We inspect tunnels, plant rooms and damaged buildings, and we build our own field equipment.
We need a radio-controlled tracked reconnaissance robot to go in before our crews do.

1. Ten robots a year.
2. It crosses rubble, mud and wet grass. It also covers long finished floors indoors, where track cleats must not leave marks. Nobody can reach it to refit anything on the way.
3. With its payload it drives up and down a 30 degree slope, and stays there if power or radio fails. It climbs a single 200 mm step.
4. Payload: 5 kg of instruments on a flat top, with at least 250 x 300 mm clear.
5. At least 0.65 m/s on the level, and two hours of mixed work on one charge.
6. It passes a 700 mm doorway. Stowed in the van it takes no more than 900 mm of length and 550 mm of height.
7. No more than 45 kg without payload, so that two people can recover it.
8. A day camera with a clear view through 300 degrees, and from 15 degrees down to 60 degrees up. A forward view in full darkness. Obstacle warning across the front 140 degrees.
9. Protection to IP54; work from -10 to 40 °C.
10. A stop button on the machine takes power from everything that moves, but leaves pictures and radio on. Only the operator can start it again.
11. It charges without being opened, from our existing 3 A chargers for 25.2 V lithium packs, which end in a two-pin GX16 plug.
12. Our maker is a small machining and sheet-metal shop. It has no moulding or press tools, though simple formers and drill jigs are fine. Two fitters assemble everything with hand tools.

The designer's answer:

**What the slope, the step and the floor ask**

I size for 55 kg: 50 kg of robot and 5 kg of payload. On 30 degrees that pulls back with 55 × 9.81 × 0.5 = 270 N, or 135 N a side. For a fall off a step I allow three times the loaded weight on one pulley, 1,620 N.

The floor requirement shapes the machine most. Cleats that grip mud mark a finished floor, so the robot needs a second way to stand.

**Tracks, with wheels on swinging arms**

Wheels alone lose. A plain wheel needs a radius above the step's height, so over 400 mm diameter for 200 mm. Two in line use 800 of the 900 mm, and the belly still hangs up between them. Tracks alone climb, but always leave their cleats on the floor.

So a 226 mm wide hull sits between two 64 mm tracks, with one arm outboard on each side, pivoted on the front pulley's axis. Each arm carries two 250 mm tyres, 88 and 445 mm from the pivot. The pivot is 95 mm above the track's ground line, so level arms put the tyres 30 mm below it and lift the cleats clear. Above 20 degrees the near tyre also leaves the ground (88 × sin 20° = 30 mm). Swung forward, the arm reaches 445 + 125 = 570 mm, onto a step.

Four independent arms would level the robot sideways too, but each needs its own drive, and one worm gearmotor weighs 3 kg. I join both arms by one cross shaft and give up side levelling.

**One motor a side for track and tyres**

Hub motors would need 270 × 0.125 / 4 = 8.4 N m each, and wires through an arm that turns endlessly. Instead the track turns the front pulley, and the pulley drives gears in the arm. A 21-tooth gear drives a 33-tooth one through an idler, and an 06B chain carries on to the far wheel. One pulley turn rolls the tyres 785 × 21/33 = 500 mm, the same as the track.

Each 24 V, 150 W motor gives 0.41 N m at 3,500 rpm. A 20:1 gearbox and an 18:36 gear pair make 40:1, so 0.41 × 40 × 0.87 = 14 N m at the pulley, with 28 peak. On its tracks the slope asks 135 × 0.08 = 11 N m before track drag. On its tyres it asks about 13, with a fifth added for arm losses. That margin is thin.

**Lifting the hull on its arms**

With the tyres down, the arm drive holds up about 40 kg of hull and payload. I estimate its centre of mass 273 mm behind the pivot: 40 × 9.81 × 0.273 = 107 N m. The track motors' reaction adds 28, or 56 at their peaks. A 480:1 worm gearmotor and a 20:48 pair give 0.41 × 1,152 × 0.35 = 165 N m. I rate it at 160, with a 185 peak, at 18 degrees a second. The worm locks itself, so no brake is needed.

A locked worm would take every blow on an arm, so the gear is the middle plate of a slip clutch: 2 × 0.3 × 10.5 kN × 31 mm = 195 N m.

The cross shaft is 42CrMo4 tube, 25 outside and 13 inside. Its weakest place outside the keyway is the 20.94 mm hexagon over an M16 thread. Taken as a 20.94/16 tube with one arm carrying all 195 N m, it sees 164 MPa of shear. A landing on one tyre adds 1,620 × 76 = 123 N m of bending there, 207 MPa. Together that is √(207² + 3 × 164²) = 351 MPa, against a yield of roughly 750 if the steel is hardened and tempered. The keyway, with only 2 mm of wall under it, the thread's notch and fatigue have still to be worked out. The 5 mm 7075 arm plate, counted alone between its holes at the pivot, sees about 69 MPa from the 195 N m, and yields near 500; the twist from that landing must be added to the sum.

**A track that tightens with its drive**

The front pulley cannot move, because the cross shaft passes through it. A sprung idler would add an arm and a pivot on each side. So the rear stub axle, gear case and motor slide as one, 5 mm forward and 8 back. A jack screw pushes them and four screws clamp them. There is no spring, so tension has to be checked by hand.

Pulleys turn on two 6908 bearings, on hollow 7075 stub axles. The shafts inside run in polymer bushes, with one O-ring in each axle. The drive shafts carry torque but none of the pulleys' weight; the cross shaft also carries the arms. All four pulleys and drive flanges are alike.

**Hull, body and nose for ten a year**

Two 8 mm 7075 side plates are milled with the seats for pulleys, rollers and drives in them. Bulkheads and a front member are dowelled between. Belly, fender plate and deck are laser-cut 5052, and only the belly of these is bent. The rims are spun in halves, since a foam-filled tyre with a 161 mm bore cannot pass a 184 mm flange.

The nose is 3 mm ABS formed over one male tool, and its 11 degree lean gives the draft. Small brackets and camera pods are sintered nylon, which needs no tool. Gears are hobbed and hardened 42CrMo4.

**Eyes and ears**

Seven sonars look out at 0, 24, 49 and 78 degrees each side, with three infrared sensors below. A bought pan-tilt camera stands in a trough in the nose, on an 85 mm foot of sintered nylon. Two fixed night cameras with infrared lamps stand behind it in pods, one on each side. The ten obstacle sensors share one module and one plug. The three camera leads run on to the video encoder, so they must be unplugged under the deck before the nose comes off.

**Power and the stop line**

A 25.2 V, 15 Ah pack holds 378 Wh and lies between the bulkheads. Each motor driver has its own fuse behind a contactor. Logic, radio and pictures are fed separately. The day camera's pan and tilt motors have a feed of their own behind the contactor.

The stop line holds the contactor, the drivers' enable inputs, the camera motors' converter and the brakes. When it falls, drives stop and video stays. Releasing the button starts nothing; the operator must reset.

Motor leads rise through grommets in the fender plate and cross the body above the boxes. No wire enters an arm.

**Assembly and service**

Each side plate is built up on the bench, then joined by the cross members. The belly follows. Each track goes on together with its two pulleys, with the rear axle slid forward. Then come body, battery, electronics, nose and the finished arms, which push onto the shaft's hexagons and are held by one plug each. The wheels and the deck go on last. Eight screws open the deck, four of them through the lashing rails, and two more free the battery's strap. Other body seams are closed with liquid gasket and must be cut with a knife.

**Check against the brief**

- Rubble, mud and wet grass: to be tested. The belly's screw heads leave only 32 mm under the hull.
- Finished floors: met for cleats, nominally 30 mm clear, and the arm drive makes the change, so nobody refits anything. Four fixed tyres still scrub in a turn. Whether their black rubber marks the floor is to be tested; if it does, they need a non-marking compound.
- Slope: to be tested. The 11 and 13 N m leave little of the rated 14 for drag, though 28 is there at peak, and grip is unproven. Holding is to be tested: each brake must give 10.7/40 = 0.27 N m plus margin. Lost power closes the brakes; when radio is lost the controller must drop the stop line, which has yet to be programmed and tried.
- Descent: a full pack, or one below 0 °C, refuses returned power. The robot must then descend at 0.3 m/s at most (estimate).
- Step of 200 mm: to be tested.
- Payload area: met, about 290 x 380 mm clear of rails, screws and antenna. From a bare deck the load could slide off onto someone, so a 7075 lashing rail stands along each side. The deck's side screws hold it, outside the gasket. Two 25 mm cam-buckle straps, not in the model yet, must go with each robot; they cross over the load and pass under the rails. Three times the load's weight, 147 N, in the middle of one 10 x 6 mm rail gives 147 × 300 / 4 / 60 = 184 MPa, below the alloy's yield of about 500.
- Speed: met at the motors' rated speed, 87.5 rpm × 0.5 m = 0.73 m/s; on a nearly empty pack to be tested.
- Two hours: to be tested; it allows 189 W on average.
- Doorway: met, 634 mm over the tyres.
- Stowed: met, about 780 mm long with the arms level and pointing back, and 502 + 30 = 532 high over the camera, since the tyres lift the tracks by 30. Tilted fully up, the camera reaches 547 and leaves only 3 mm, so it is stowed level.
- Mass: missed. Hull 29.2, arms 8.5, wheels 6.8, pulleys 5.6 and camera 0.3 make about 50.4 kg. So 5.4 kg plus the weight of everything still to be added must come out; where has to be worked out piece by piece, with the strength sums redone. There are no handles either. The robot needs a grip at each end with room for a gloved hand: the front one clear of the nose, whose floor juts 112 mm out over the hull's front, and the rear one clear of the stop button. Their places and fixings have to be worked out.
- Day camera: travel met, 340 degrees of pan and 20 down to 70 up. The clear view is met on level arms. Straight on the trough, each pod would hide about 30 degrees, centred 127 degrees from straight ahead, and the deck would block the downward view to the rear. Over a pod's edge, 414 mm high and 145 from the pan axis, a look 15 degrees down must start at 414 + 107 × 0.268 = 443 mm. Over a lashing rail, 351 high and 312 away, it must start at 351 + 274 × 0.268 = 424. On its foot the lens's lower edge is at 448. On the tracks it is missed: the raised tyres hide part of the view, so a full look round needs level arms, and instruments at the back of the deck. This stays open. Either the buyer agrees to stop and lower the arms for it, which I have yet to ask, or the camera needs a taller foot that folds for the van.
- Night view: to be tested.
- Obstacle warning: the outer sonars' axes span 156 degrees; coverage between beams to be tested.
- IP54 and temperature: to be tested. The pack must be charged above 0 °C.
- Stop and restart: to be tested for tracks, arms and camera; the circuit is described, but its boards are still drawn bare. On one feed with the picture, the camera's small pan and tilt motors would stay powered, so the camera is bought with separate feeds and the stop line cuts the motors' one.
- Charging: met for the plug, with a capped GX16 socket in the rear wall. A diode keeps its pins dead, so whether the chargers start and fill the pack is to be tested.
- Volume and tooling: met for the made parts' tools, with formers, mandrels and jigs. Sintering, gear hobbing and hardening are beyond such a shop and have to be placed outside. The bought track needs its supplier's mould; whether one will make twenty tracks a year must be asked before release.
- Hand tools only: missed. Bearings, dowels and clinched nuts need a bench press. Screws and sleeves can draw the bearings in and a hammer drives the dowels, but rivet nuts set by hand must replace the clinched ones, in larger holes and with longer screws, and screwed or bonded spacers the clinched standoffs.

The clutch slips only 10 N m above the arm drive's peak, so each one is set on the bench with a torque wrench. Whether it keeps that setting when warm, worn and close to greased gears is to be tested.

The handles, the lighter pieces, the lashing straps, the boards' circuits and the nuts and spacers for hand tools are not in the model that follows. I hold back its release for all of them and for the open question of the camera's view, handles and mass first, because two people who lift too much without a firm hold can drop it and be hurt.

design.py (build123d, millimetres) builds the pieces and their assembly, and ends with product, the parts list, where each made piece names the folder of its shop programs. Its other words: bodies: what moves as one, the first standing still; joins: how the copies of a body hold; joints: a tree, each at 0 in the pose drawn; couples: gears, screws, belts and cables; rolls: how it runs on the floor; cables: drawn only; order: each copy with the way it comes from, and how far; show: about six seconds of the product at work; along: threaded on before the wire is fixed; carries: the load of its use; yearly: how many are made in a year; spec: the ratings, loads, sizes and flows of such a product; drives: what moves each axis; tools: tool points with their payload. Part 1 of 5:

FILE: design.py
"""Wheel-leg-track reconnaissance robot: two tracks, two swing arms with two wheels each, a sonar nose and three cameras."""

import functools
from math import acos, asin, atan2, cos, degrees, hypot, pi, radians, sin, sqrt, tan

from build123d import *

# The robot faces -y, and the front pulleys turn about y = 0. "Right" is +x.

# ---- Fits and standard holes ----
FIT, RUN, SLIP = 0.02, 0.05, 0.15  # taken off a shaft's diameter: locating fit, running fit, slip fit
PRESS, BUSH_PRESS = 0.01, 0.04  # interference of a bearing's turning ring on steel, and of a plastic bush
CUP_PRESS, LIGHT_PRESS = 0.02, 0.04  # of a needle bearing's cup, and of steel in aluminium: the pulleys' seats still grip at 70 C
PITCH = {3: 0.5, 4: 0.7, 5: 0.8, 6: 1, 10: 1.5}
TAP_DRILL = {3: 2.5, 4: 3.3, 5: 4.2, 6: 5}
CLEAR = {3: 3.4, 4: 4.5, 5: 5.5, 6: 6.6, 10: 10.2}
CLINCH_HOLE = 4.2  # M3
DRILL_POINT, LEAD_IN = 140, 0.5
EDGE_BREAK = 0.3  # of cut edges that a hand meets
HEX_MOUTH = 1  # lead-in of the drive flange's hexagon socket; what enters a socket is chamfered to under its flats
SEAL_RAMP = 20  # degrees; the cone that leads a seal onto its shaft
SINK = 2.24  # ISO 10642 head, in screw diameters
DOWEL, DOWEL_SEAT, DOWEL_LENGTH = 4, 3.98, 12  # ISO 2338, and the hole that grips it
DOWEL_SLOT = (5, DOWEL + FIT)  # length and width of the slot for a dowel that only clocks
CORD, CORD_GROOVE = 1.8, (2.5, 1.4)  # O-ring cord; width and depth of its groove
WASHER_4, SEAL_5, SEAL_6 = (4.3, 9, 0.8), (5.7, 10, 1), (6.7, 11, 1)  # ISO 7089 M4; bonded seals M5 and M6
SHEET, BEND_R = 2, 3

# ---- Skeleton ----
AXLE_Z = 95
WHEELBASE = 500
ARM_ANGLE = 33  # above level, pointing back
MODULE, BACKLASH = 2, 0.12  # of all gears
ROOT_TEETH, IDLER_TEETH, WHEEL_TEETH = 21, 17, 33  # at 21:33 a turn of the pulleys rolls the tyres 500, as it does the tracks
CHAIN_PITCH = 9.525  # ISO 606 06B-1
CHAIN_LINKS, SPROCKET_TEETH = 90, 15
IDLER_AT = MODULE * (ROOT_TEETH + IDLER_TEETH) / 2
NEAR = IDLER_AT + MODULE * (IDLER_TEETH + WHEEL_TEETH) / 2  # from the pivot to the near wheel
FAR = NEAR + CHAIN_PITCH * (CHAIN_LINKS - SPROCKET_TEETH) / 2
WHEEL_X = 286
TRACK_X, TRACK_W = 154, 64

# ---- Lower hull ----
HULL_HALF, PLATE = 113, 8
PLATE_X = HULL_HALF - PLATE
HULL_FRONT, HULL_REAR, HULL_FLOOR, HULL_TOP = -62, 555, 34, 228
GLACIS, TAIL = (50, 36), (30, 22)  # run and rise of the belly's two slopes
BELLY_LINE = [(HULL_FRONT, HULL_TOP), (HULL_FRONT, HULL_FLOOR + GLACIS[1]), (HULL_FRONT + GLACIS[0], HULL_FLOOR),
              (HULL_REAR - TAIL[0], HULL_FLOOR), (HULL_REAR, HULL_FLOOR + TAIL[1]), (HULL_REAR, HULL_TOP)]
EDGE_X, EDGE_DEPTH = HULL_HALF - PLATE / 2, 9  # M4 holes in the side plates' edges
BELLY_SCREWS_Y, BELLY_SCREWS_Z = (10, 105, 220, 340, 455), (100, 205)
FENDER_SCREWS_Y = (-30, 70, 190, 330, 440, 525)
SKIN, POCKET_R = 2, 7  # floor and corner radius of lightening pockets
PLATE_POCKETS = [(-46, 40, 168, 214), (46, 133, 168, 214), (139, 236, 50, 129), (139, 236, 135, 214), (264, 361, 50, 144),
                 (264, 295, 150, 214), (315, 400, 150, 214), (367, 404, 62, 144), (406, 485, 150, 214), (505, 539, 150, 214)]
LEFT_POCKET = (44, 133, 62, 162)  # where the right plate has the arm drive
BULKHEAD_Y, BULKHEAD_FOOT = (305, 495), 150
BULKHEAD_SCREWS_Z, BULKHEAD_DOWEL_Z = (162, 216), 189
BULKHEAD_WINDOW = (76, 48, 48)  # width, height, middle from the centre line
MEMBER_T, MEMBER_Z, MEMBER_APRON = 12, (78, 124, 186), (36, 64, 112)  # apron's foot, beam's foot and top; apron's half widths and shoulder
MEMBER_SCREWS_Z, MEMBER_DOWEL_Z = (134, 174), 154
MEMBER_WINDOWS = [(48, 155, 76, 38), (-48, 155, 76, 38), (0, 110, 80, 28)]  # x, z, width, height
FRONT_SCREWS, FRONT_TAP = [(-56, 120), (56, 120), (-28, 86), (28, 86)], 8  # x, z on the hull's front

# ---- Body ----
FENDER_TOP = HULL_TOP + SHEET
BODY_FRONT, BODY_HALF, DECK_HALF, DECK_TOP = 42, 178, 162, 340
DECK_T, GASKET, GASKET_SEATED, GASKET_WIDTH = 3, 3, 2, (8, 12)  # the foam's width at the sides and at the ends
SIDE_SPACER, END_SPACER = 5.4, 6  # they set the foam's squeeze: clinched at the sides, bonded near the deck's ends
FRAME_TOP = DECK_TOP - DECK_T - GASKET_SEATED
BODY_H = FRAME_TOP - FENDER_TOP
WALL_LEAN = degrees(atan2(BODY_HALF - DECK_HALF, BODY_H))
WALL_T, WALL_R, WALL_FLANGE = 1.5, 2, 22
WALL_LENGTH = HULL_REAR - BODY_FRONT - 2 * PLATE
WALL_LINE = [(BODY_HALF - WALL_FLANGE, 0), (BODY_HALF, 0), (DECK_HALF, BODY_H), (DECK_HALF - WALL_FLANGE, BODY_H)]
WALL_FOOT_X, WALL_FOOT_Y = BODY_HALF - 14, (90, 230, 370, 510)
END_WALL_Y = (BODY_FRONT + PLATE / 2, HULL_REAR - PLATE / 2)
END_FOOT_X, END_RIB, END_RIM = (124, 160), 14, 7
DECK_SIDE_X, DECK_SIDE_Y, DECK_END_X = DECK_HALF - 11, (150, 450), 82
DECK_SCREWS = [(s * DECK_SIDE_X, y) for s in (1, -1) for y in DECK_SIDE_Y] + [(s * DECK_END_X, y) for y in END_WALL_Y for s in (1, -1)]
RAIL_HALF, RAIL_W, RAIL_FOOT, RAIL_GAP, RAIL_BAR = (DECK_SIDE_Y[1] - DECK_SIDE_Y[0]) / 2, 10, 3, 5, 6  # lashing rails, on the deck's side screws
ANTENNA_AT, ANTENNA_H = (128, 440), 56
SWITCH_Y, SWITCH_Z, SWITCH_HOLE = 480, 296, 22.2
STOP_AT, CHARGE_AT, PANEL_HOLE = (-36, 286), (36, 286), 16.2  # x, z in the rear wall
LEAD_HOLES, LEAD_HOLE = [(-54, 319), (30, 319), (56, 319)], 12  # x, z where the camera leads enter the front wall
NOSE_SOCKET_AT, GROMMET_HOLE = (0, 251), 20
HATCH = (170, 208)  # the battery's opening in the fender plate
MOTOR_WAYS = [(-80, 169), (-24, 169), (80, 169)]

# ---- Nose ----
NOSE_Y, NOSE_R, NOSE_LEAN, NOSE_WALL, NOSE_EDGE = 8, 182, 11, 3, 4.5
NOSE_TOP, NOSE_FALL = FRAME_TOP - 1, 5.5  # the top's height where it is sealed to the front wall, and its fall to the front
NOSE_CORNER, NOSE_CORNER_WAY = (160, -5, 331), (0.8, 0.45, 0.4)  # the facet on each rear corner
TROUGH_Z, TROUGH_W, TROUGH_DRAFT = 308, 142, 10
TRIM_GAP, BEDDING = 0.15, 0.2  # the formed shell's edges, its bosses and its bezels lie in sealant
POD_GASKET, POD_GASKET_SEATED, IR_WASHER, IR_WASHER_SEATED = 1, 0.8, 1.5, 1.15
SONAR_Z, FLUSH_ANGLES, BOSS_ANGLES, PORT, PORT_HOLE = 280, (0, 49, -49), (24, -24, 78, -78), 40, 41
SONAR_D, SONAR_H, SONAR_FACE = 36, 11, 33
BOSS_D, BOSS_H, BOSS_FLARE, BOSS_SCREW_R = 61, 11, 2.5, 26
CAP_FLANGE, CAP_T, CAP_D, CAP_H, LIP = 59, 2, 46, 8, 1.5
BEZEL_D, BEZEL_H, BEZEL_LENGTH, BEZEL_PITCH, BEZEL_PILOT, BEZEL_RELIEF, RING_NUT = 47, 3, 11, 1, 1.5, (4.5, 38.6), 46
IR_Z, IR_HOLE, IR_HEAD, IR_NUT = 245, 12.2, 17, 17
BLOCK_ANGLES, BLOCK_R, BLOCK = (30, -30), 165, (24, 16)
LUG_X, LUG_Z, LUG = 104, 322, (24, 18)
CAMERA_Y, CAMERA_PAN, CAMERA_BASE, CAMERA_AXIS = -90, -60, (100, 26), 50
CAMERA_HEAD_W, CAMERA_HUB, CAMERA_SCREW_R = 40, (43, 20), 35
CAMERA_FOOT_H, CAMERA_FOOT_T = 85, 3  # on it the lens sees over the pods at 15 degrees down
POD_X, POD_Y, POD_RISE, POD_STALK, POD_STALK_Y, POD_WALL, POD_SCREW_X, POD_LEAD_Z = 106, -10, 51, 40, -2, 2, 14, 41
POD_ROWS = [(-24, 62, 11), (-14, 67, 14), (0, 64, 16), (18, 48, 16)]  # y, size, corner radius
POD_WINDOW, POD_WINDOW_R, POD_LENS, POD_POSTS, POD_BOARD_Y = 58, 9, 13, 30, -6
POD_LEDGE = 1.5  # the window is bonded onto it: how far it reaches under the window, and its thickness
COVER_GLASS, LENS_GAP = (18, 1), 0.3  # bonded behind the window's hole; the lens stands behind it

# ---- Tracks ----
LUG_PITCH, PULLEY_TEETH = 20, 25
PITCH_R = LUG_PITCH * PULLEY_TEETH / (2 * pi)
PULLEY_R, LUG_R, GAP_R, LUG_W = 78, 5, 5.5, 15  # a row of drive lugs lies along each edge
HORN_H, HORN_FOOT, HORN_TIP = 10, (14, 10), (8, 7)  # guide horns between them: height; length and width
TRACK_R, CLEAT_PITCH, CLEAT_BASE, CLEAT_TOP = 85, 50, 21, 15
PULLEY_W, PULLEY_RIM, PULLEY_WEB, PULLEY_HUB_H = 60, 70, 4, 53
PULLEY_HUBS, PULLEY_HOLES = (35.5, 42), (6, 53, 20)  # hub radii; holes, through which a key reaches the screws behind
GUIDE_W, GUIDE_DEPTH, GUIDE_WALL = HORN_FOOT[1] + 2, HORN_H + 1, 3  # the horns' groove in pulleys and rollers
PULLEY_X = TRACK_X - PULLEY_W / 2
BIG_BEARING, BIG_LIP, BIG_GAP = (40, 62, 12), 3, 22  # 6908-2RS
BIG_X = (PULLEY_X + BIG_LIP, PULLEY_X + BIG_LIP + BIG_BEARING[2] + BIG_GAP)
STUB_FLANGE, STUB_FLANGE_T, STUB_SPIGOT, STUB_LENGTH, STUB_SCREW_R = 76, 5, 5, 65, 31
SLIDE_TRAVEL = (-5, 8)  # each rear pulley slides with its drive, to suit a track from 10 short to 16 long
SLIDE_FLANGE, SLIDE_FLANGE_R, SLIDE_FLANGE_T = (80, 109), 10, 7
SLIDE_SCREW_Y, SLIDE_Z, SLIDE_DOWEL, SLIDE_CORD = 17, 45, 20, (60, 103, 6.5)  # screws and dowels pass two slots, which a cord rings
JACK_BLOCK, JACK_BLOCK_SCREW_Y, JACK_NUT = (12, 32, 10), 10, 2.5
TRACK_JACK, CHAIN_JACK = (50, 32), (30, 9)  # length of the M5 jack screw; from its block's middle to the flange that it pushes
BUSH, BUSH_FLANGE = (25, 28, 16.5), (35, 1.5)
GLAND_W, SHAFT_PASS = CORD_GROOVE[0], 26  # an O-ring lies between each outer bush and the shoulder behind it
BUSH_SEAT = BUSH[2] - BUSH_FLANGE[1] + GLAND_W
END_PLAY, HEX_PLAY = 0.2, 0.1
FLANGE_X, FLANGE_T, FLANGE_H, FLANGE_SCREW_R, DRIVE_HEX = PULLEY_X + PULLEY_HUB_H, 5, 10, 36.5, 30
HEAD_X = HULL_HALF + STUB_LENGTH + BUSH_FLANGE[1] + END_PLAY  # inner end of the hexagons in the drive flanges
HUB_END_X = HULL_HALF - STUB_SPIGOT - BUSH_FLANGE[1] - END_PLAY  # outer end of the gears' hubs
ROLLER_D, ROLLER_TREAD, ROLLER_HUB, ROLLER_PIN, ROLLER_SHIM = 60, 32, 20, (12, 56), (18, 1)
PIN_COLLAR, PIN_THREAD, PIN_RELIEF, PIN_HEX = (20, 5), (10, 20), (3, 7.8), (10, 6)
ROLLER_DROP = PULLEY_R - ROLLER_D / 2
ROLLERS = [(y, AXLE_Z - ROLLER_DROP) for y in (125, 250, 375)] + [(WHEELBASE / 2, AXLE_Z + ROLLER_DROP)]  # the last one carries the upper run

# ---- Gearing ----
TRACK_TEETH, ARM_TEETH = (36, 18), (48, 20)  # gear, pinion
TRACK_CENTRES, ARM_CENTRES = MODULE * sum(TRACK_TEETH) / 2, MODULE * sum(ARM_TEETH) / 2
GEAR_END_X = 101  # outer face of all teeth
TRACK_GEAR_W, ARM_GEAR_W, PINION_MORE, GEAR_HUB, ARM_PINION_HUB = 16, 22, 2, 32, 6
TRACK_GEAR_BORE, TRACK_PINION_BORE, ARM_PINION_BORE = 20, 14, 18
TRACK_GEAR_HOLES = (6, 23, 11)
# The arm gear is the middle plate of a slip clutch: 2 faces x 0.3 x 10.5 kN x 31 mm = 195 N m
CLUTCH_D, CLUTCH_RECESS, CLUTCH_X = 80, 82, (57, PLATE_X - 1)  # x: the hub's inner end, and the back of its flange
CLUTCH_FLANGE_T, LINING_T, CLUTCH_WEB, PRESSURE_T = 5.5, 2, 7, 5
CLUTCH_BUSH, CLUTCH_NECK, CLUTCH_SLOT = (40, 44, 10), 37, (8, 3)  # two slots take the pressure plate's lugs
CLUTCH_PITCH, CLUTCH_RELIEF, CLUTCH_NUT = 1.5, (2.5, 37.7), (58, 50, 9)  # M40 x 1.5; DIN 981 KM8
DISC_SPRING, DISC_FITTED = (80, 41, 3), 3.6  # DIN 2093 B 80, 5.3 high when free
KEYS = {14: (5, 5, 16, 3, 2.3), 15: (5, 5, 18, 3, 2.3), 18: (6, 6, 28, 3.5, 2.8), 20: (6, 6, 14, 3.5, 2.8), 25: (8, 7, 45, 4, 3.3)}  # DIN 6885 A: width, height, length, depth in shaft, in hub
CIRCLIPS = {12: (1, 11.5, 1.8, 3.3), 14: (1, 13.4, 2.1, 3.5), 18: (1.2, 17, 2.4, 3.9), 20: (1.2, 19, 2.6, 4), 40: (1.75, 37.5, 4.4, 6)}  # DIN 471: thickness, groove, width, lug
BORE_CIRCLIP = (1.5, 37, 3.4, 5.4)  # DIN 472, 35
CASE_WALL, CASE_BOSS, CASE_BLEND = 2.5, 5.5, 6.5
TRACK_CASE = dict(centres=TRACK_CENTRES, rooms=(40, 31), height=30, back=6, spigot=32, screw=5, circle=24,
                  screws=[(u, v) for v in (SLIDE_Z, -SLIDE_Z) for u in (SLIDE_SCREW_Y, -SLIDE_SCREW_Y)], dowels=[(0, SLIDE_Z), (0, -SLIDE_Z)])
ARM_CASE = dict(centres=ARM_CENTRES, rooms=(52, 45.5), height=37, back=7, spigot=60, screw=6, circle=37.5,
                screws=[(-19.5, 54), (93.5, 44), (107, -33), (38, -54)], dowels=[(38, 54), (118.5, 8)])
ARM_CASE_TILT, ARM_CASE_PASS = 10, CLUTCH_NUT[0] + 4
MOTOR_D, MOTOR_LENGTH, BEVEL_BOX, WORM_BOX, WORM_OFFSET = 54, 105, 60, (90, 70), 40
GLANDS, GLAND_LENGTH = 7, 5  # the motor's and the encoder's lead, each side of the motor's axis
SHAFT_D, SHAFT_BORE, SHAFT_HEX, SHAFT_HALF = 25, 13, 21, 230
SHAFT_FLATS = SHAFT_HEX - 3 * FIT  # ground, so that the arms slide on and have little play
SHAFT_ENTRY = 24.2  # the shoulders pass inside the fitted O-rings
PLUG_THREAD, PLUG_PITCH, PLUG_LENGTH, PLUG_HEAD, PLUG_RELIEF = 16, 1.5, 20, (32, 4), (3, 13.8)
ENCODER_D, ENCODER_W, READER, READER_SCREWS, READER_TAP = 48, 10, (25, 35, 12), (17, 14), 5

# ---- Arms and wheels ----
ARM_R, ARM_PLATE_X, ARM_PLATE_T = 41, 226, 5
ARM_ROOT_X, ARM_TIP_X, ARM_X = 190, 196, 203  # inner faces of the root, the tip and the long part
TIP = FAR + 4  # the centre of the arm's round end
ARM_LONG = (NEAR + 40, TIP - 36)  # where the thin part begins and ends
ARM_FACE_X = ARM_PLATE_X + ARM_PLATE_T
ARM_ROOM_R, ARM_FLOOR, ARM_END_FLOOR, ARM_ROOT_ROOMS, ARM_TIP_ROOM, ARM_SCREW_R, ARM_BOSS = 38, 3, 5, (25, 36.5), 30, 36.5, 5
ROOT_SEAL, ROOT_PASS, WHEEL_SEAL = (35, 42, 4), 37, (22, 35, 7)
ROOT_ENTRY = 32  # DIN 3760 lead-in for the root seal's 35 shaft
WHEEL_GEAR_W, IDLER_BEARING, IDLER_COLLAR, IDLER_SEAT = 10, (12, 16, 10), 15, 3.5  # HK1210; the depth of the pin's seat in the case
CHAIN_X, CHAIN_W, CHAIN_CLIP = 217.5, 13.5, 3.3  # the connecting link's clip faces the case's floor
SPROCKET_T, SPROCKET_OD, CHAIN_ROLLER, CHAIN_PLATE = 5.3, 49.3, 6.35, 8.26
SPROCKET_R = CHAIN_PITCH / 2 / sin(pi / SPROCKET_TEETH)
ARM_FLANGE_X, ARM_FLANGE_D, ARM_FLANGE_T, ARM_FLANGE_HUB, ARM_FLANGE_SCREW_R = 210, 60, 6, 34, 24
CHAIN_TRAVEL = (-1, CHAIN_PITCH)  # the far wheel slides: it takes up two links' length, 2% of the chain
FAR_FLANGE, FAR_FLANGE_RS, FAR_SCREWS, FAR_CORD_R = 76, (6, 30), (5, -20), 24.5  # length, corner radii; long and short screws from the wheel
CHAIN_GUIDE_D = 36
HOUSING_D, HOUSING_FLANGE_T, HOUSING_SPIGOT, HOUSING_END_X = 61, 5, 42, 276
WHEEL_BEARING, WHEEL_LIP, WHEEL_GAP = (17, 35, 10), 2, 18  # 6003-2RS
WHEEL_BEARING_X = (ARM_PLATE_X + WHEEL_LIP, ARM_PLATE_X + WHEEL_LIP + WHEEL_BEARING[2] + WHEEL_GAP)
AXLE_X, AXLE_SEAT, HUB_D, HUB_T, HUB_SPIGOT, HUB_SCREW_R = 208, 15, 62, 6, 20, 25
TYRE_D, TYRE_W, TYRE_BORE, TREAD_BLOCKS, TREAD_DEPTH, TREAD_GROOVES = 250, 62, 161, 56, 3, (5.5, 16)
RIM_D, RIM_FLANGE, RIM_W, RIM_SCREW_R, BEAD_GRIP = 165, 184, 44, 62, 0.5  # 10 x 2.50-6.5 rim

# ---- Electrics ----
BATTERY, BATTERY_LOOP, TRAY_SCREW_X, STRAP_W, STRAP_T, PAD = (140, 178, 74), (50, 20, 90, 22), 45, 40, 5, 6  # carrying loops: x, width, length, height
TRAY_HALF, TRAY_LIP, TRAY_FLARE = 74, 36, 20  # the lips lean out as far as the hatch, and lead the battery in
BATTERY_Y, END_PAD = sum(BULKHEAD_Y) / 2, (18, 50, 3)
BOARD, BOARD_CORNER, BOARD_HOLES, BOARD_T, STANDOFF = (130, 90), 3, (60, 40), 1.6, 12
POWER_AT, CONTROL_AT, BOARD_Z = (-74, 106), (74, 106), HULL_TOP + STANDOFF
CLIP_BORE, CLIP_BAND, CLIP_REACH, CLIP_Y = 10, 1.2, 13, FENDER_SCREWS_Y[3:5]  # P-clips under two screws of the fender plate
DRIVER, DRIVERS_AT = (58, 80, 24), [(-68, 236), (0, 236), (68, 236)]  # left track, arms, right track
RADIO, RADIO_AT, VIDEO_AT = (36, 100, 26), (134, 385), (-134, 385)
CONTACTOR, CONTACTOR_AT = (37, 64, 45), (-133, 232)
RANGER, RANGER_AT, RANGER_PAD, EAR, SOCKET = (70, 60, 20), (0, -4), (16, 7), 8, (8, 6, 6)  # the sonar module hangs under the nose's trough
DRIVER_SOCKETS = dict(supply=(-18, -32), bus_in=(18, -32), bus_out=(4, -32), motor=(2, 32), encoder=(-12, 32), stop_in=(-23, 32), stop_out=(20, 32))
CONTACTOR_SOCKETS = dict(battery=(-8, -22), drive=(8, -22), coil=(0, 20))
RADIO_SOCKETS = dict(supply=(-8, -38), control=(8, -38), video=(0, -5), antenna=(-6, 38))
VIDEO_SOCKETS = dict(supply=(-10, -40), left=(8, -28), right=(8, -12), camera=(8, 4), control=(8, 20), radio=(8, 38))
RANGER_SOCKETS = {**{("sonar", a): (-30 * a / 78, -8) for a in FLUSH_ANGLES + BOSS_ANGLES}, **{("ir", a): (-a / 2, -24) for a in FLUSH_ANGLES}, "control": (26, 20)}
BATTERY_SOCKETS = dict(plus=(-48, -70), minus=(-38, -70))
POWER_PLUGS = dict(battery=(-54, 22), contactor=(-38, 13), left=(-12, 28), arms=(12, 28), right=(36, 28), charge=(-48, -36), switch=(-36, -36), stop=(-24, -38),
                   coil=(-11, -38), brakes=(2, -38), video=(12, -38), radio=(22, -38), logic=(40, -38))
CONTROL_PLUGS = dict(logic=(-42, -37), sonar=(-18, -37), encoder=(-42, 37), video=(-20, 37), bus=(16, 37), radio=(42, 37))

UP, DOWN = (Align.CENTER, Align.CENTER, Align.MIN), (Align.CENTER, Align.CENTER, Align.MAX)
SIDES = (1, -1)


# ---- Features that several pieces share ----
def polar(r, angle, about=(0, 0)):
    return about[0] + r * cos(radians(angle)), about[1] + r * sin(radians(angle))


def circle_of(r, count, start=0, about=(0, 0)):
    return [polar(r, start + 360 * k / count, about) for k in range(count)]


def level(z, points):
    """Places on the level z that look up."""
    return [Pos(x, y, z) for x, y in points]


def facing(at, way):
    """A place on a face whose normal is way."""
    return Location(Plane(at, z_dir=way))


def chamfered(points):
    """An outline of (r, z) corners; a third number is that corner's chamfer."""
    out = []
    for k, p in enumerate(points):
        if len(p) == 2:
            out.append(p)
            continue
        for q in (points[k - 1], points[(k + 1) % len(points)]):
            share = p[2] / hypot(q[0] - p[0], q[1] - p[1])
            out.append((p[0] + (q[0] - p[0]) * share, p[1] + (q[1] - p[1]) * share))
    return out


def half_section(points):
    with BuildSketch(Plane.XZ) as section:
        with BuildLine():
            Polyline(chamfered(points), close=True)
        make_face()
    return section.sketch


def turn(points, mode=Mode.ADD):
    revolve(half_section(points), Axis.Z, mode=mode)


def drill(places, d, depth, mode=Mode.SUBTRACT):
    with Locations(*places):
        Cylinder(d / 2, depth, align=DOWN, mode=mode)


def blind(places, d, depth):
    """Drilled holes that end in the drill's point."""
    drill(places, d, depth)
    point = d / 2 / tan(radians(DRILL_POINT / 2))
    with Locations(*[p * Pos(0, 0, -depth) for p in places]):
        Cone(0, d / 2, point, align=DOWN, mode=Mode.SUBTRACT)


def tapped(places, m, depth):
    blind(places, TAP_DRILL[m], depth + 2.5 * PITCH[m])
    drill(places, m, depth)


def countersunk(places, m, depth):
    drill(places, CLEAR[m], depth)
    with Locations(*places):
        Cone(m / 2, SINK * m / 2, (SINK - 1) * m / 2, align=DOWN, mode=Mode.SUBTRACT)


def lead_in(places, d, size=LEAD_IN):
    with Locations(*places):
        Cone(d / 2, d / 2 + size, size, align=DOWN, mode=Mode.SUBTRACT)


def hexagon(af):
    with BuildSketch() as sketch:
        RegularPolygon(af / 2, 6, major_radius=False)
    return sketch.sketch


def mill_hexagon(af, z0, z1):
    with BuildSketch(Plane.XY.offset(z0)) as waste:
        Circle(af)
        add(hexagon(af), mode=Mode.SUBTRACT)
    extrude(waste.sketch, z1 - z0, mode=Mode.SUBTRACT)


def hub_keyway(bore):
    w, _, _, _, deep = KEYS[bore]
    Box(bore / 2 + deep, w, 200, align=(Align.MIN, Align.CENTER, Align.CENTER), mode=Mode.SUBTRACT)


def key_seat(bore, z):
    """The floor of a shaft's keyway, on the +x side, with its middle at z."""
    return Plane((bore / 2 - KEYS[bore][3], 0, z), x_dir=(0, 0, 1), z_dir=(1, 0, 0))


def shaft_keyway(bore, z):
    with BuildSketch(key_seat(bore, z)) as slot:
        SlotOverall(KEYS[bore][2], KEYS[bore][0])
    extrude(slot.sketch, KEYS[bore][1], mode=Mode.SUBTRACT)


def corners(sketch):
    """The vertices of a sketch at which its outline has a kink."""
    found = []
    for v in sketch.vertices():
        a, b = [e.tangent_at(0 if (e @ 0 - Vector(v)).length < 1e-4 else 1) for e in sketch.edges() if min((e @ t - Vector(v)).length for t in (0, 1)) < 1e-4]
        if a.cross(b).length > 0.02:
            found.append(v)
    return found


def two_circles(r1, r2, centres):
    """Two circles and their common tangents."""
    a = degrees(acos((r1 - r2) / centres))
    with BuildSketch() as sketch:
        with BuildLine():
            CenterArc((0, 0), r1, a, 360 - 2 * a)
            CenterArc((centres, 0), r2, -a, 2 * a)
            for s in SIDES:
                Line(polar(r1, s * a), polar(r2, s * a, (centres, 0)))
        make_face()
    return sketch.sketch


def travelled(travel, d):
    """What a circle d sweeps as it slides along x."""
    with BuildSketch() as sketch:
        with Locations((sum(travel) / 2, 0)):
            SlotCenterToCenter(travel[1] - travel[0], d)
    return sketch.sketch


def sink(place, sketch, depth):
    extrude(place * sketch, -depth, mode=Mode.SUBTRACT)


def oblong_seat(place, travel, d, depth):
    """A spigot slides in it."""
    sink(place, travelled(travel, d), depth)
    extrude(place * travelled(travel, d + 2 * LEAD_IN), -LEAD_IN, taper=45, mode=Mode.SUBTRACT)


def cord_groove(place, line):
    """A groove along the edge of the sketch line."""
    with BuildSketch() as groove:
        offset(line, CORD_GROOVE[0] / 2)
        add(offset(line, -CORD_GROOVE[0] / 2, mode=Mode.PRIVATE), mode=Mode.SUBTRACT)
    sink(place, groove.sketch, CORD_GROOVE[1])


def inset(line, t):
    """A line of points moved t to its left."""
    ways = [(Vector(b) - Vector(a)).normalized() for a, b in zip(line, line[1:])]
    left = [Vector(-w.Y, w.X) for w in ways]
    return [tuple(Vector(p) + (m + n) * (t / (1 + m.dot(n))))[:2] for p, m, n in zip(line, left[:1] + left, left + left[-1:])]


def bent_section(line, t, r):
    """The section of a bent sheet whose outside follows line, turning left at each bend."""
    inner = inset(line, t)
    with BuildSketch() as section:
        with BuildLine():
            FilletPolyline(line, radius=r + t)
            FilletPolyline(inner, radius=r)
            Line(line[0], inner[0])
            Line(line[-1], inner[-1])
        make_face()
    return section.sketch


def tip_radius(teeth):
    return MODULE * (teeth + 2) / 2


def gear_outline(teeth):
    """Involute teeth, 20 degrees, with one tooth on +x."""
    r = MODULE * teeth / 2
    base, tip, root = r * cos(radians(20)), tip_radius(teeth), r - 1.25 * MODULE
    involute = lambda q: sqrt(max(q * q / base**2 - 1, 0)) - acos(min(base / q, 1))
    half = lambda q: degrees((pi * MODULE / 2 - BACKLASH) / (2 * r) + involute(r) - involute(q))
    foot = max(base, root + 0.6)
    radii = [foot + (tip - foot) * k / 4 for k in range(5)]
    toe = half(foot) + degrees(0.35 / root)
    with BuildLine() as tooth:
        for s in SIDES:
            Line(polar(root, s * toe), polar(foot, s * half(foot)))
            Spline([polar(q, s * half(q)) for q in radii])
        ThreePointArc(polar(tip, -half(tip)), (tip, 0), polar(tip, half(tip)))
        ThreePointArc(polar(root, toe), polar(root, 180 / teeth), polar(root, 360 / teeth - toe))
    return toothed(tooth, teeth)


def toothed(tooth, count, start=0):
    """The face inside one tooth's outline, repeated all round."""
    return Face(Wire([e.rotate(Axis.Z, start + 360 * k / count) for k in range(count) for e in tooth.edges()]))


@functools.cache
def sprocket_outline():
    """ISO 606 teeth, with a roller's seat on +y."""
    seat, flank = 0.51 * CHAIN_ROLLER, 0.12 * CHAIN_ROLLER * (SPROCKET_TEETH + 2)
    span = 70 - 45 / SPROCKET_TEETH
    end, centre = [polar(q, 180 - span, (SPROCKET_R, 0)) for q in (seat, seat + flank)]
    far, top, step = hypot(*centre), SPROCKET_OD / 2, 360 / SPROCKET_TEETH
    tip = degrees(atan2(centre[1], centre[0]) - acos((far**2 + top**2 - flank**2) / (2 * far * top)))
    with BuildLine() as gap:
        ThreePointArc((end[0], -end[1]), (SPROCKET_R - seat, 0), end)
        for s in SIDES:
            RadiusArc((end[0], s * end[1]), polar(top, s * tip), s * flank)
        ThreePointArc(polar(top, tip), polar(top, step / 2), polar(top, step - tip))
    return toothed(gap, SPROCKET_TEETH, 90)


# ---- Lower hull ----
def on_arm_case(points):
    """The arm gear case's points on the side plate, as y, z."""
    return [tuple(Vector(p).rotate(Axis.Z, ARM_CASE_TILT) + Vector(0, AXLE_Z))[:2] for p in points]


AXLES = [(0, AXLE_Z), (WHEELBASE, AXLE_Z)]
STUB_SCREWS = circle_of(STUB_SCREW_R, 6)
BELLY_SCREWS = ([((HULL_FRONT, z), (-1, 0)) for z in BELLY_SCREWS_Z] + [((y, HULL_FLOOR), (0, -1)) for y in BELLY_SCREWS_Y]
                + [((HULL_REAR, z), (1, 0)) for z in BELLY_SCREWS_Z])  # y, z on the belly's outside, and the way out


MEMBER_Y = HULL_FRONT + SHEET + MEMBER_T / 2
CROSS_SCREWS = [(y, z) for y in BULKHEAD_Y for z in BULKHEAD_SCREWS_Z] + [(MEMBER_Y, z) for z in MEMBER_SCREWS_Z]
CROSS_DOWELS = [(y, BULKHEAD_DOWEL_Z) for y in BULKHEAD_Y] + [(MEMBER_Y, MEMBER_DOWEL_Z)]
SLIDE_SLOT = (SLIDE_TRAVEL[0] - SLIDE_SCREW_Y, SLIDE_TRAVEL[1] + SLIDE_SCREW_Y)
SLIDE_MIDDLE = (WHEELBASE + sum(SLIDE_TRAVEL) / 2, AXLE_Z)
TRACK_JACK_Y = WHEELBASE - SLIDE_FLANGE[0] / 2 - TRACK_JACK[1]
JACK_BLOCK_SCREWS = [(0, s * JACK_BLOCK_SCREW_Y) for s in SIDES]
READER_Y = -(ENCODER_D / 2 + 0.5 + READER_SCREWS[0])
READER_HOLES = [(READER_Y, s * READER_SCREWS[1]) for s in SIDES]


def slide_cord_line():
    with BuildSketch() as line:
        RectangleRounded(*SLIDE_CORD)
    return line.sketch


def case_dowel_slot():
    """The arm gear case's first dowel locates it. The second lies in a slot that points at the first, so their distance may stray."""
    first, second = on_arm_case(ARM_CASE["dowels"])
    with BuildSketch() as slot:
        with Locations(second):
            SlotOverall(*DOWEL_SLOT, rotation=degrees(atan2(second[1] - first[1], second[0] - first[0])))
    return slot.sketch


def plate_features(right):
    edge = [((p[0] - SHEET * w[0], p[1] - SHEET * w[1]), w) for p, w in BELLY_SCREWS] + [((y, HULL_TOP), (0, 1)) for y in FENDER_SCREWS_Y]
    return dict(pockets=PLATE_POCKETS + [LEFT_POCKET] * (not right),
                stub=[(y, AXLE_Z + z) for y, z in STUB_SCREWS],
                jack=[(TRACK_JACK_Y, AXLE_Z + z) for _, z in JACK_BLOCK_SCREWS],
                slots=[(WHEELBASE, AXLE_Z + s * SLIDE_Z) for s in SIDES],
                clear=on_arm_case(ARM_CASE["screws"]) * right + CROSS_SCREWS,
                dowels=on_arm_case(ARM_CASE["dowels"][:1]) * right + CROSS_DOWELS,
                reader=[(y, AXLE_Z + z) for y, z in READER_HOLES] * (not right),
                edge=edge)


def side_plate(right):
    """x runs to the rear and y up; the inner face lies on z = 0."""
    features = plate_features(right)
    with BuildPart() as plate:
        with BuildSketch() as outline:
            Polygon(inset(BELLY_LINE, SHEET), align=None)
            fillet(outline.vertices().filter_by(lambda v: v.Y < HULL_TOP - 1), BEND_R + 3)
        extrude(amount=PLATE)
        with BuildSketch():
            for y0, y1, z0, z1 in features["pockets"]:
                with Locations(((y0 + y1) / 2, (z0 + z1) / 2)):
                    RectangleRounded(y1 - y0, z1 - z0, POCKET_R)
        extrude(amount=PLATE - SKIN, mode=Mode.SUBTRACT)
        for points, d in ((AXLES[:1], BIG_BEARING[0]), (ROLLERS, CLEAR[10]), (features["stub"], 5), (features["jack"], 4), (features["clear"], CLEAR[5]), (features["dowels"], DOWEL)):
            drill(level(PLATE, points), d, PLATE)
        lead_in(level(PLATE, AXLES[:1]), BIG_BEARING[0])
        oblong_seat(Pos(*AXLES[1], PLATE), SLIDE_TRAVEL, BIG_BEARING[0], PLATE)
        for place in level(PLATE, features["slots"]):
            sink(place, travelled(SLIDE_SLOT, CLEAR[5]), PLATE)
        cord_groove(Pos(*SLIDE_MIDDLE, PLATE), slide_cord_line())
        tapped([facing((*p, PLATE / 2), (*way, 0)) for p, way in features["edge"]], 4, EDGE_DEPTH)
        if right:
            sink(Pos(0, 0, PLATE), case_dowel_slot(), PLATE)
        else:
            mirror(about=Plane.XY, mode=Mode.REPLACE)
            tapped(level(0, features["reader"]), 3, READER_TAP)
    return plate.part


def make_side_plate_right():
    return side_plate(True)


def make_side_plate_left():
    return side_plate(False)


def make_belly():
    with BuildPart() as belly:
        with BuildSketch(Plane.YZ):
            add(bent_section(BELLY_LINE, SHEET, BEND_R))
        extrude(amount=HULL_HALF, both=True)
        chamfer(belly.faces().filter_by(Plane.YZ).edges(), EDGE_BREAK)
        drill([facing((s * EDGE_X, *p), (0, *way)) for s in SIDES for p, way in BELLY_SCREWS], CLEAR[4], SHEET)
        drill([facing((x, HULL_FRONT, z), (0, -1, 0)) for x, z in FRONT_SCREWS], CLEAR[4], SHEET)
    return belly.part


BULKHEAD_H = HULL_TOP - BULKHEAD_FOOT
BULKHEAD_ENDS = [facing((s * PLATE_X, z - BULKHEAD_FOOT, PLATE / 2), (s, 0, 0)) for s in SIDES for z in BULKHEAD_SCREWS_Z]
BULKHEAD_DOWELS = [facing((s * PLATE_X, BULKHEAD_DOWEL_Z - BULKHEAD_FOOT, PLATE / 2), (s, 0, 0)) for s in SIDES]
BULKHEAD_EDGES = [facing((s * TRAY_SCREW_X, 0, PLATE / 2), (0, -1, 0)) for s in SIDES] + [facing((0, BULKHEAD_H, PLATE / 2), (0, 1, 0))]
CASE_TAP = 12  # depth of the M5 threads in bulkheads and gear cases


def make_bulkhead():
    with BuildPart() as bulkhead:
        with BuildSketch(Plane.XY.shift_origin((0, BULKHEAD_H / 2))):
            Rectangle(2 * PLATE_X, BULKHEAD_H)
            with GridLocations(2 * BULKHEAD_WINDOW[2], 0, 2, 1):
                RectangleRounded(*BULKHEAD_WINDOW[:2], POCKET_R, mode=Mode.SUBTRACT)
        extrude(amount=PLATE)
        tapped(BULKHEAD_ENDS, 5, CASE_TAP)
        tapped(BULKHEAD_EDGES, 4, EDGE_DEPTH)
        blind(BULKHEAD_DOWELS, DOWEL_SEAT, DOWEL_LENGTH / 2 + 1)
    return bulkhead.part


MEMBER_ENDS = [facing((s * PLATE_X, z, MEMBER_T / 2), (s, 0, 0)) for s in SIDES for z in MEMBER_SCREWS_Z]
MEMBER_DOWELS = [facing((s * PLATE_X, MEMBER_DOWEL_Z, MEMBER_T / 2), (s, 0, 0)) for s in SIDES]


def make_front_member():
    """It lines the side plates up at the cross shaft, and backs the belly where that meets obstacles. The front face lies on top."""
    (foot, beam, top), (narrow, wide, shoulder) = MEMBER_Z, MEMBER_APRON
    half = [(narrow, foot), (wide, shoulder), (wide, beam), (PLATE_X, beam), (PLATE_X, top)]
    with BuildPart() as member:
        with BuildSketch() as outline:
            Polygon(half + [(-x, y) for x, y in half[::-1]], align=None)
            fillet(outline.vertices().filter_by(lambda v: abs(v.X) < PLATE_X - 1), POCKET_R)
            for x, y, width, height in MEMBER_WINDOWS:
                with Locations((x, y)):
                    RectangleRounded(width, height, POCKET_R, mode=Mode.SUBTRACT)
        extrude(amount=MEMBER_T)
        tapped(MEMBER_ENDS, 5, CASE_TAP)
        tapped(level(MEMBER_T, FRONT_SCREWS), 4, FRONT_TAP)
        blind(MEMBER_DOWELS, DOWEL_SEAT, DOWEL_LENGTH / 2 + 1)
    return member.part


TRAY_MOUTH = TRAY_HALF + TRAY_LIP * tan(radians(TRAY_FLARE))
TRAY_LINE = [(-TRAY_MOUTH, TRAY_LIP), (-TRAY_HALF, 0), (TRAY_HALF, 0), (TRAY_MOUTH, TRAY_LIP)]
BULKHEAD_SPAN = BULKHEAD_Y[1] - BULKHEAD_Y[0]
TRAY_TABS = (2 * TRAY_SCREW_X + 24, BULKHEAD_SPAN + 16, 4)


def make_battery_tray():
    with BuildPart() as tray:
        with BuildSketch(Plane.XZ):
            add(bent_section(TRAY_LINE, SHEET, BEND_R))
        extrude(amount=BATTERY[1] / 2, both=True)
        with BuildSketch():
            RectangleRounded(*TRAY_TABS)
        extrude(amount=SHEET)
        drill(level(SHEET, [(s * TRAY_SCREW_X, t * BULKHEAD_SPAN / 2) for s in SIDES for t in SIDES]), CLEAR[4], SHEET)
    return tray.part


def make_battery_strap():
    with BuildPart() as strap:
        with BuildSketch():
            RectangleRounded(STRAP_W, BULKHEAD_SPAN + 14, 4)
            with GridLocations(0, BULKHEAD_SPAN, 1, 2):
                Circle(CLEAR[4] / 2, mode=Mode.SUBTRACT)
        extrude(amount=STRAP_T)
    return strap.part


def make_battery_pad():
    with BuildPart() as pad:
        with BuildSketch():
            RectangleRounded(STRAP_W - 4, BATTERY[1] - 30, 4)
        extrude(amount=PAD)
    return pad.part


def make_battery_end_pad():
    with BuildPart() as pad:
        with BuildSketch():
            RectangleRounded(*END_PAD[:2], 4)
        extrude(amount=END_PAD[2])
    return pad.part


# ---- Body ----
def ears(at, size):
    """The two screws of an electronics box."""
    return [(at[0], at[1] + s * (size[1] + EAR) / 2) for s in SIDES]


FENDER_SCREWS = [(s * EDGE_X, y) for s in SIDES for y in FENDER_SCREWS_Y]
END_WALL_SCREWS = [(s * x, y) for y in END_WALL_Y for s in SIDES for x in END_FOOT_X]
WALL_SCREWS = [(s * WALL_FOOT_X, y) for s in SIDES for y in WALL_FOOT_Y]
NOSE_SCREWS = [polar(BLOCK_R, a - 90, (0, NOSE_Y)) for a in BLOCK_ANGLES]
BOARD_SCREWS = [(x + s * BOARD_HOLES[0], y + t * BOARD_HOLES[1]) for x, y in (POWER_AT, CONTROL_AT) for s in SIDES for t in SIDES]
BOX_SCREWS = [p for at in DRIVERS_AT for p in ears(at, DRIVER)] + ears(RADIO_AT, RADIO) + ears(VIDEO_AT, RADIO) + ears(CONTACTOR_AT, CONTACTOR)


def make_fender_plate():
    with BuildPart() as fender:
        with BuildSketch():
            with Locations((0, NOSE_Y)):
                Circle(NOSE_R)
            split(bisect_by=Plane.XZ.offset(-BODY_FRONT))
            with Locations((0, (BODY_FRONT + HULL_REAR) / 2)):
                Rectangle(2 * BODY_HALF, HULL_REAR - BODY_FRONT)
            with Locations((0, BATTERY_Y)):
                RectangleRounded(*HATCH, POCKET_R, mode=Mode.SUBTRACT)
        extrude(amount=SHEET)
        chamfer(fender.faces().filter_by(Plane.XY).edges(), EDGE_BREAK)
        for points, d in ((FENDER_SCREWS + END_WALL_SCREWS + NOSE_SCREWS, CLEAR[4]), (WALL_SCREWS, CLEAR[3]), (BOARD_SCREWS + BOX_SCREWS, CLINCH_HOLE), (MOTOR_WAYS, GROMMET_HOLE)):
            drill(level(SHEET, points), d, SHEET)
    return fender.part


SWITCH_X = BODY_HALF - (SWITCH_Z - FENDER_TOP) * tan(radians(WALL_LEAN))
WALL_Y = BODY_FRONT + PLATE


def side_wall(right):
    with BuildPart() as wall:
        with BuildSketch(Plane.XZ):
            add(bent_section(WALL_LINE, WALL_T, WALL_R))
        extrude(amount=-WALL_LENGTH)
        drill(level(WALL_T, [(WALL_FOOT_X, y - WALL_Y) for y in WALL_FOOT_Y]) + level(BODY_H, [(DECK_SIDE_X, y - WALL_Y) for y in DECK_SIDE_Y]), CLINCH_HOLE, WALL_T)
        if not right:
            drill([Pos(SWITCH_X, SWITCH_Y - WALL_Y, SWITCH_Z - FENDER_TOP) * Rot(0, 90 - WALL_LEAN, 0) * Pos(0, 0, 1)], SWITCH_HOLE, WALL_T + 2)
            mirror(about=Plane.YZ, mode=Mode.REPLACE)
    return wall.part


def make_side_wall_right():
    return side_wall(True)


def make_side_wall_left():
    return side_wall(False)


END_WALL_FEET = [facing((s * x, 0, PLATE / 2), (0, -1, 0)) for s in SIDES for x in END_FOOT_X]
END_WALL_HEADS = [facing((s * DECK_END_X, BODY_H, PLATE / 2), (0, 1, 0)) for s in SIDES]
DECK_TAP = 8
FRONT_WALL_HOLES = [(p, LEAD_HOLE) for p in LEAD_HOLES] + [(NOSE_SOCKET_AT, PANEL_HOLE)] + [((s * LUG_X, LUG_Z), CLEAR[4]) for s in SIDES]
REAR_WALL_HOLES = [(STOP_AT, PANEL_HOLE), (CHARGE_AT, PANEL_HOLE)]


def end_wall(holes, way):
    """The outer face lies on z = 0, and y is up. way: -1 if x runs to the robot's left."""
    edge = lambda y: BODY_HALF - y * tan(radians(WALL_LEAN)) - END_RIM
    low, high, rib = 2 * END_RIM, BODY_H - END_RIM, DECK_END_X + END_RIB / 2
    with BuildPart() as wall:
        with BuildSketch():
            Polygon((-BODY_HALF, 0), (BODY_HALF, 0), (DECK_HALF, BODY_H), (-DECK_HALF, BODY_H), align=None)
        extrude(amount=PLATE)
        with BuildSketch(Plane.XY.offset(SKIN)) as pockets:
            Polygon((rib, low), (edge(low), low), (edge(high), high), (rib, high), align=None)
            mirror(about=Plane.YZ)
            with Locations((0, BODY_H / 2)):
                Rectangle(2 * DECK_END_X - END_RIB, BODY_H - 2 * END_RIM)
            fillet(pockets.vertices(), POCKET_R)
        extrude(amount=PLATE, mode=Mode.SUBTRACT)
        for (x, z), d in holes:
            drill([Pos(way * x, z - FENDER_TOP, SKIN)], d, SKIN)
        tapped(END_WALL_FEET, 4, EDGE_DEPTH)
        tapped(END_WALL_HEADS, 3, DECK_TAP)
    return wall.part


def make_front_wall():
    return end_wall(FRONT_WALL_HOLES, -1)


def make_rear_wall():
    return end_wall(REAR_WALL_HOLES, 1)


DECK_LENGTH, DECK_Y = HULL_REAR - BODY_FRONT, (BODY_FRONT + HULL_REAR) / 2


def make_deck():
    with BuildPart() as deck:
        with BuildSketch():
            with Locations((0, DECK_Y)):
                RectangleRounded(2 * DECK_HALF, DECK_LENGTH, 1)
        extrude(amount=DECK_T)
        chamfer(deck.faces().filter_by(Plane.XY).edges(), EDGE_BREAK)
        for points, d in ((DECK_SCREWS[:4], SIDE_SPACER), (DECK_SCREWS[4:], CLEAR[3]), ([ANTENNA_AT], CLEAR[6])):
            drill(level(DECK_T, points), d, DECK_T)
    return deck.part


def make_lashing_rail():
    """Straps pass under it. Its screws are the deck's, outside the gasket."""
    half = [(RAIL_HALF - 14, RAIL_GAP), (RAIL_HALF - 14, 0), (RAIL_HALF + 6, 0), (RAIL_HALF + 6, RAIL_FOOT), (RAIL_HALF - 6, RAIL_FOOT), (RAIL_HALF - 6, RAIL_GAP + RAIL_BAR)]
    with BuildPart() as rail:
        with BuildSketch(Plane.YZ) as outline:
            Polygon(half + [(-x, y) for x, y in half[::-1]], align=None)
            fillet(outline.vertices().filter_by(lambda v: v.Y > 1), 2)
        extrude(amount=RAIL_W / 2, both=True)
        chamfer(rail.faces().filter_by(Plane.YZ).edges(), EDGE_BREAK)
        drill(level(RAIL_FOOT, [(0, s * RAIL_HALF) for s in SIDES]), CLEAR[3], RAIL_FOOT)
    return rail.part


def make_deck_gasket():
    """It runs inside the spacers."""
    half = DECK_HALF - WALL_FLANGE
    with BuildPart() as gasket:
        with BuildSketch():
            with Locations((0, DECK_Y)):
                RectangleRounded(2 * (half + GASKET_WIDTH[0]), DECK_LENGTH, 1)
                RectangleRounded(2 * half, DECK_LENGTH - 2 * GASKET_WIDTH[1], 3, mode=Mode.SUBTRACT)
            with Locations(*[(s * DECK_END_X, y) for s in SIDES for y in (BODY_FRONT, HULL_REAR)]):
                SlotCenterToCenter(PLATE, END_SPACER, rotation=90, mode=Mode.SUBTRACT)
        extrude(amount=GASKET)
    return gasket.part


# ---- Nose ----
def nose_radius(z):
    return NOSE_R - (z - FENDER_TOP) * tan(radians(NOSE_LEAN))


def port(angle, z=SONAR_Z):
    """A place on the nose's cone that looks out."""
    return Pos(0, NOSE_Y, z) * Rot(0, 0, angle) * Pos(0, -nose_radius(z), 0) * Rot(90 - NOSE_LEAN, 0, 0)


WING = Pos(0, BODY_FRONT, NOSE_TOP) * Rot(NOSE_FALL, 0, 0)  # the nose's top, each side of the trough
POD_Z = NOSE_TOP + (POD_Y - BODY_FRONT) * tan(radians(NOSE_FALL)) + POD_GASKET_SEATED / cos(radians(NOSE_FALL))
PODS = [Pos(s * POD_X, POD_Y, POD_Z) for s in SIDES]
POD_SEATS = [p * Rot(NOSE_FALL, 0, 0) * Pos(0, 0, -POD_GASKET_SEATED) for p in PODS]
POD_FEET = [p * Pos(s * POD_SCREW_X, 0, 0) for p in POD_SEATS for s in SIDES]
CAMERA_SCREWS = circle_of(CAMERA_SCREW_R, 3, 90)
FOOT_SCREWS = circle_of(CAMERA_SCREW_R, 3, 30)  # they hold the camera's foot, and lie between the camera's own
CAMERA_FEET = [Pos(x, CAMERA_Y + y, TROUGH_Z) for x, y in FOOT_SCREWS]


@functools.cache
def nose_cone(wall=0, foot=FENDER_TOP):
    top, less = DECK_TOP + 10, wall / cos(radians(NOSE_LEAN))
    with BuildPart() as cone:
        with Locations(Pos(0, NOSE_Y, foot) * Rot(0, 0, 90)):
            Cone(nose_radius(foot) - less, nose_radius(top) - less, top - foot, align=UP)
    return cone.part


@functools.cache
def nose_body(wall, back, foot=FENDER_TOP):
    """The nose as a solid; with wall, the room inside it."""
    floor, half, rise = TROUGH_Z - wall, TROUGH_W / 2 + wall * tan(radians(45 - TROUGH_DRAFT / 2)), 60
    with BuildPart() as nose:
        add(nose_cone(wall, foot))
        split(bisect_by=Plane.XZ.offset(-back))
        split(bisect_by=Plane(WING).offset(-wall), keep=Keep.BOTTOM)
        for s in SIDES:
            split(bisect_by=Plane((s * NOSE_CORNER[0], *NOSE_CORNER[1:]), z_dir=(s * NOSE_CORNER_WAY[0], *NOSE_CORNER_WAY[1:])).offset(-wall), keep=Keep.BOTTOM)
        with BuildSketch(Plane.XZ) as trough:
            wide = half + rise * tan(radians(TROUGH_DRAFT))
            Polygon((-half, floor), (half, floor), (wide, floor + rise), (-wide, floor + rise), align=None)
            fillet(trough.vertices().group_by(Axis.Y)[0], 2 + wall)
        extrude(amount=NOSE_R + 20, both=True, mode=Mode.SUBTRACT)
        creases = [e for e in nose.edges() if e.center().Z > FENDER_TOP + 5 and abs(e.center().Y - back) > 0.01 and not (e.geom_type == GeomType.LINE and e.center().Z < TROUGH_Z + 4)]
        fillet(creases, NOSE_EDGE - wall)
    return nose.part


NOSE_HOLES = ([(port(a), PORT_HOLE) for a in FLUSH_ANGLES + BOSS_ANGLES] + [(port(a, IR_Z), IR_HOLE) for a in FLUSH_ANGLES]
              + [(p, CLEAR[4]) for p in POD_FEET + CAMERA_FEET])


def make_nose_shell():
    with BuildPart() as shell:
        add(nose_body(0, BODY_FRONT - TRIM_GAP, FENDER_TOP + TRIM_GAP))
        add(nose_body(NOSE_WALL, BODY_FRONT + 20), mode=Mode.SUBTRACT)
        for place, d in NOSE_HOLES:
            drill([place * Pos(0, 0, 1)], d, NOSE_WALL + 4)
    return shell.part


BOND = 0.1  # glue line

INSERTS = {3: (4, 4), 4: (5, 6)}  # heat-set inserts: hole, length


def insert_holes(places, m):
    drill(places, INSERTS[m][0], INSERTS[m][1] + 2)


def make_nose_block():
    seat = Pos(0, NOSE_Y - BLOCK_R, FENDER_TOP)
    with BuildPart() as block:
        with Locations((0, -BLOCK[0] / 4, 0)):
            Box(BLOCK[0], BLOCK[0] + 4, BLOCK[1], align=UP)
        fillet(block.edges().filter_by(Axis.Z).group_by(Axis.Y)[-1], 4)
        add(seat.inverse() * nose_cone(NOSE_WALL + BOND), mode=Mode.INTERSECT)
        insert_holes([Rot(180, 0, 0)], 4)
    return block.part


def make_nose_lug():
    with BuildPart() as lug:
        with Locations((0, 0, -7)):
            Box(*LUG, 30, align=(Align.CENTER, Align.MAX, Align.MIN))
        fillet(lug.edges().filter_by(Axis.Y).group_by(Axis.Z)[0], 4)
        split(bisect_by=Plane(Pos(0, -BODY_FRONT, -LUG_Z) * WING).offset(-NOSE_WALL - BOND), keep=Keep.BOTTOM)
        insert_holes([facing((0, 0, 0), (0, 1, 0))], 4)
    return lug.part


def make_module_pad():
    """It is bonded under the trough."""
    d, h = RANGER_PAD
    with BuildPart() as pad:
        turn([(0, 0), (d / 2, 0), (d / 2, h, 1), (0, h)])
        insert_holes([Pos(0, 0, h)], 3)
    return pad.part


SONAR_SEAT = BOSS_H + CAP_H - LIP - SONAR_H  # where a transducer's back lies in a boss
CAP_SCREWS = circle_of(BOSS_SCREW_R, 2)


def make_sonar_boss():
    r = BOSS_D / 2
    with BuildPart() as boss:
        turn([(0, -5), (r + BOSS_FLARE, -5), (r + BOSS_FLARE, -2), (r + 0.6, 2.5), (r, 6), (r, BOSS_H, 0.6), (0, BOSS_H)])
        add(port(0).inverse() * nose_cone(-BEDDING), mode=Mode.SUBTRACT)
        drill([Pos(0, 0, 2)], PORT_HOLE - 2 * BEDDING, NOSE_WALL + 4, Mode.ADD)
        drill([Pos(0, 0, BOSS_H)], SONAR_D + 0.6, BOSS_H - SONAR_SEAT + 0.5)
        drill([Pos(0, 0, BOSS_H)], SONAR_D - 6, 2 * BOSS_H)
        insert_holes(level(BOSS_H, CAP_SCREWS), 3)
    return boss.part


CAP_PROFILE = [(SONAR_D / 2 + 0.1, 0), (CAP_FLANGE / 2, 0), (CAP_FLANGE / 2, CAP_T, 0.4), (CAP_D / 2, CAP_T), (CAP_D / 2, CAP_H, 1),
               (SONAR_FACE / 2, CAP_H), (SONAR_FACE / 2, CAP_H - LIP), (SONAR_D / 2 + 0.1, CAP_H - LIP)]
BEZEL_PROFILE = [(SONAR_D / 2 + 0.1, -BEZEL_LENGTH), (PORT / 2, -BEZEL_LENGTH, 0.6), (PORT / 2, -BEZEL_RELIEF[0]),
                 (BEZEL_RELIEF[1] / 2, -BEZEL_RELIEF[0]), (BEZEL_RELIEF[1] / 2, -BEZEL_PILOT), (PORT_HOLE / 2 - BOND, -BEZEL_PILOT), (PORT_HOLE / 2 - BOND, 0),
                 (BEZEL_D / 2, 0), (BEZEL_D / 2, BEZEL_H, 1), (SONAR_FACE / 2, BEZEL_H), (SONAR_FACE / 2, BEZEL_H - LIP), (SONAR_D / 2 + 0.1, BEZEL_H - LIP)]  # M40 x 1


def make_sonar_cap():
    with BuildPart() as cap:
        turn(CAP_PROFILE)
        drill(level(CAP_T, CAP_SCREWS), CLEAR[3], CAP_T)
    return cap.part


def make_sonar_bezel():
    with BuildPart() as bezel:
        turn(BEZEL_PROFILE)
    return bezel.part


def pod_plane(y):
    """Across the pod, looking forward."""
    return Plane((0, y, POD_RISE), x_dir=(1, 0, 0), z_dir=(0, -1, 0))


def pod_body(wall):
    with BuildPart() as body:
        for k, (y, size, r) in enumerate(POD_ROWS):
            with BuildSketch(pod_plane(y - wall * (k == len(POD_ROWS) - 1))):
                RectangleRounded(size - 2 * wall - 2 * (k == 0 and wall > 0), size - 2 * wall - 2 * (k == 0 and wall > 0), r - wall)
        loft()
    return body.part


POD_POSTS_AT = [(s * POD_POSTS / 2, s * POD_POSTS / 2) for s in SIDES]
POD_LEAD = facing((0, POD_ROWS[-1][0], POD_LEAD_Z), (0, 1, 0))
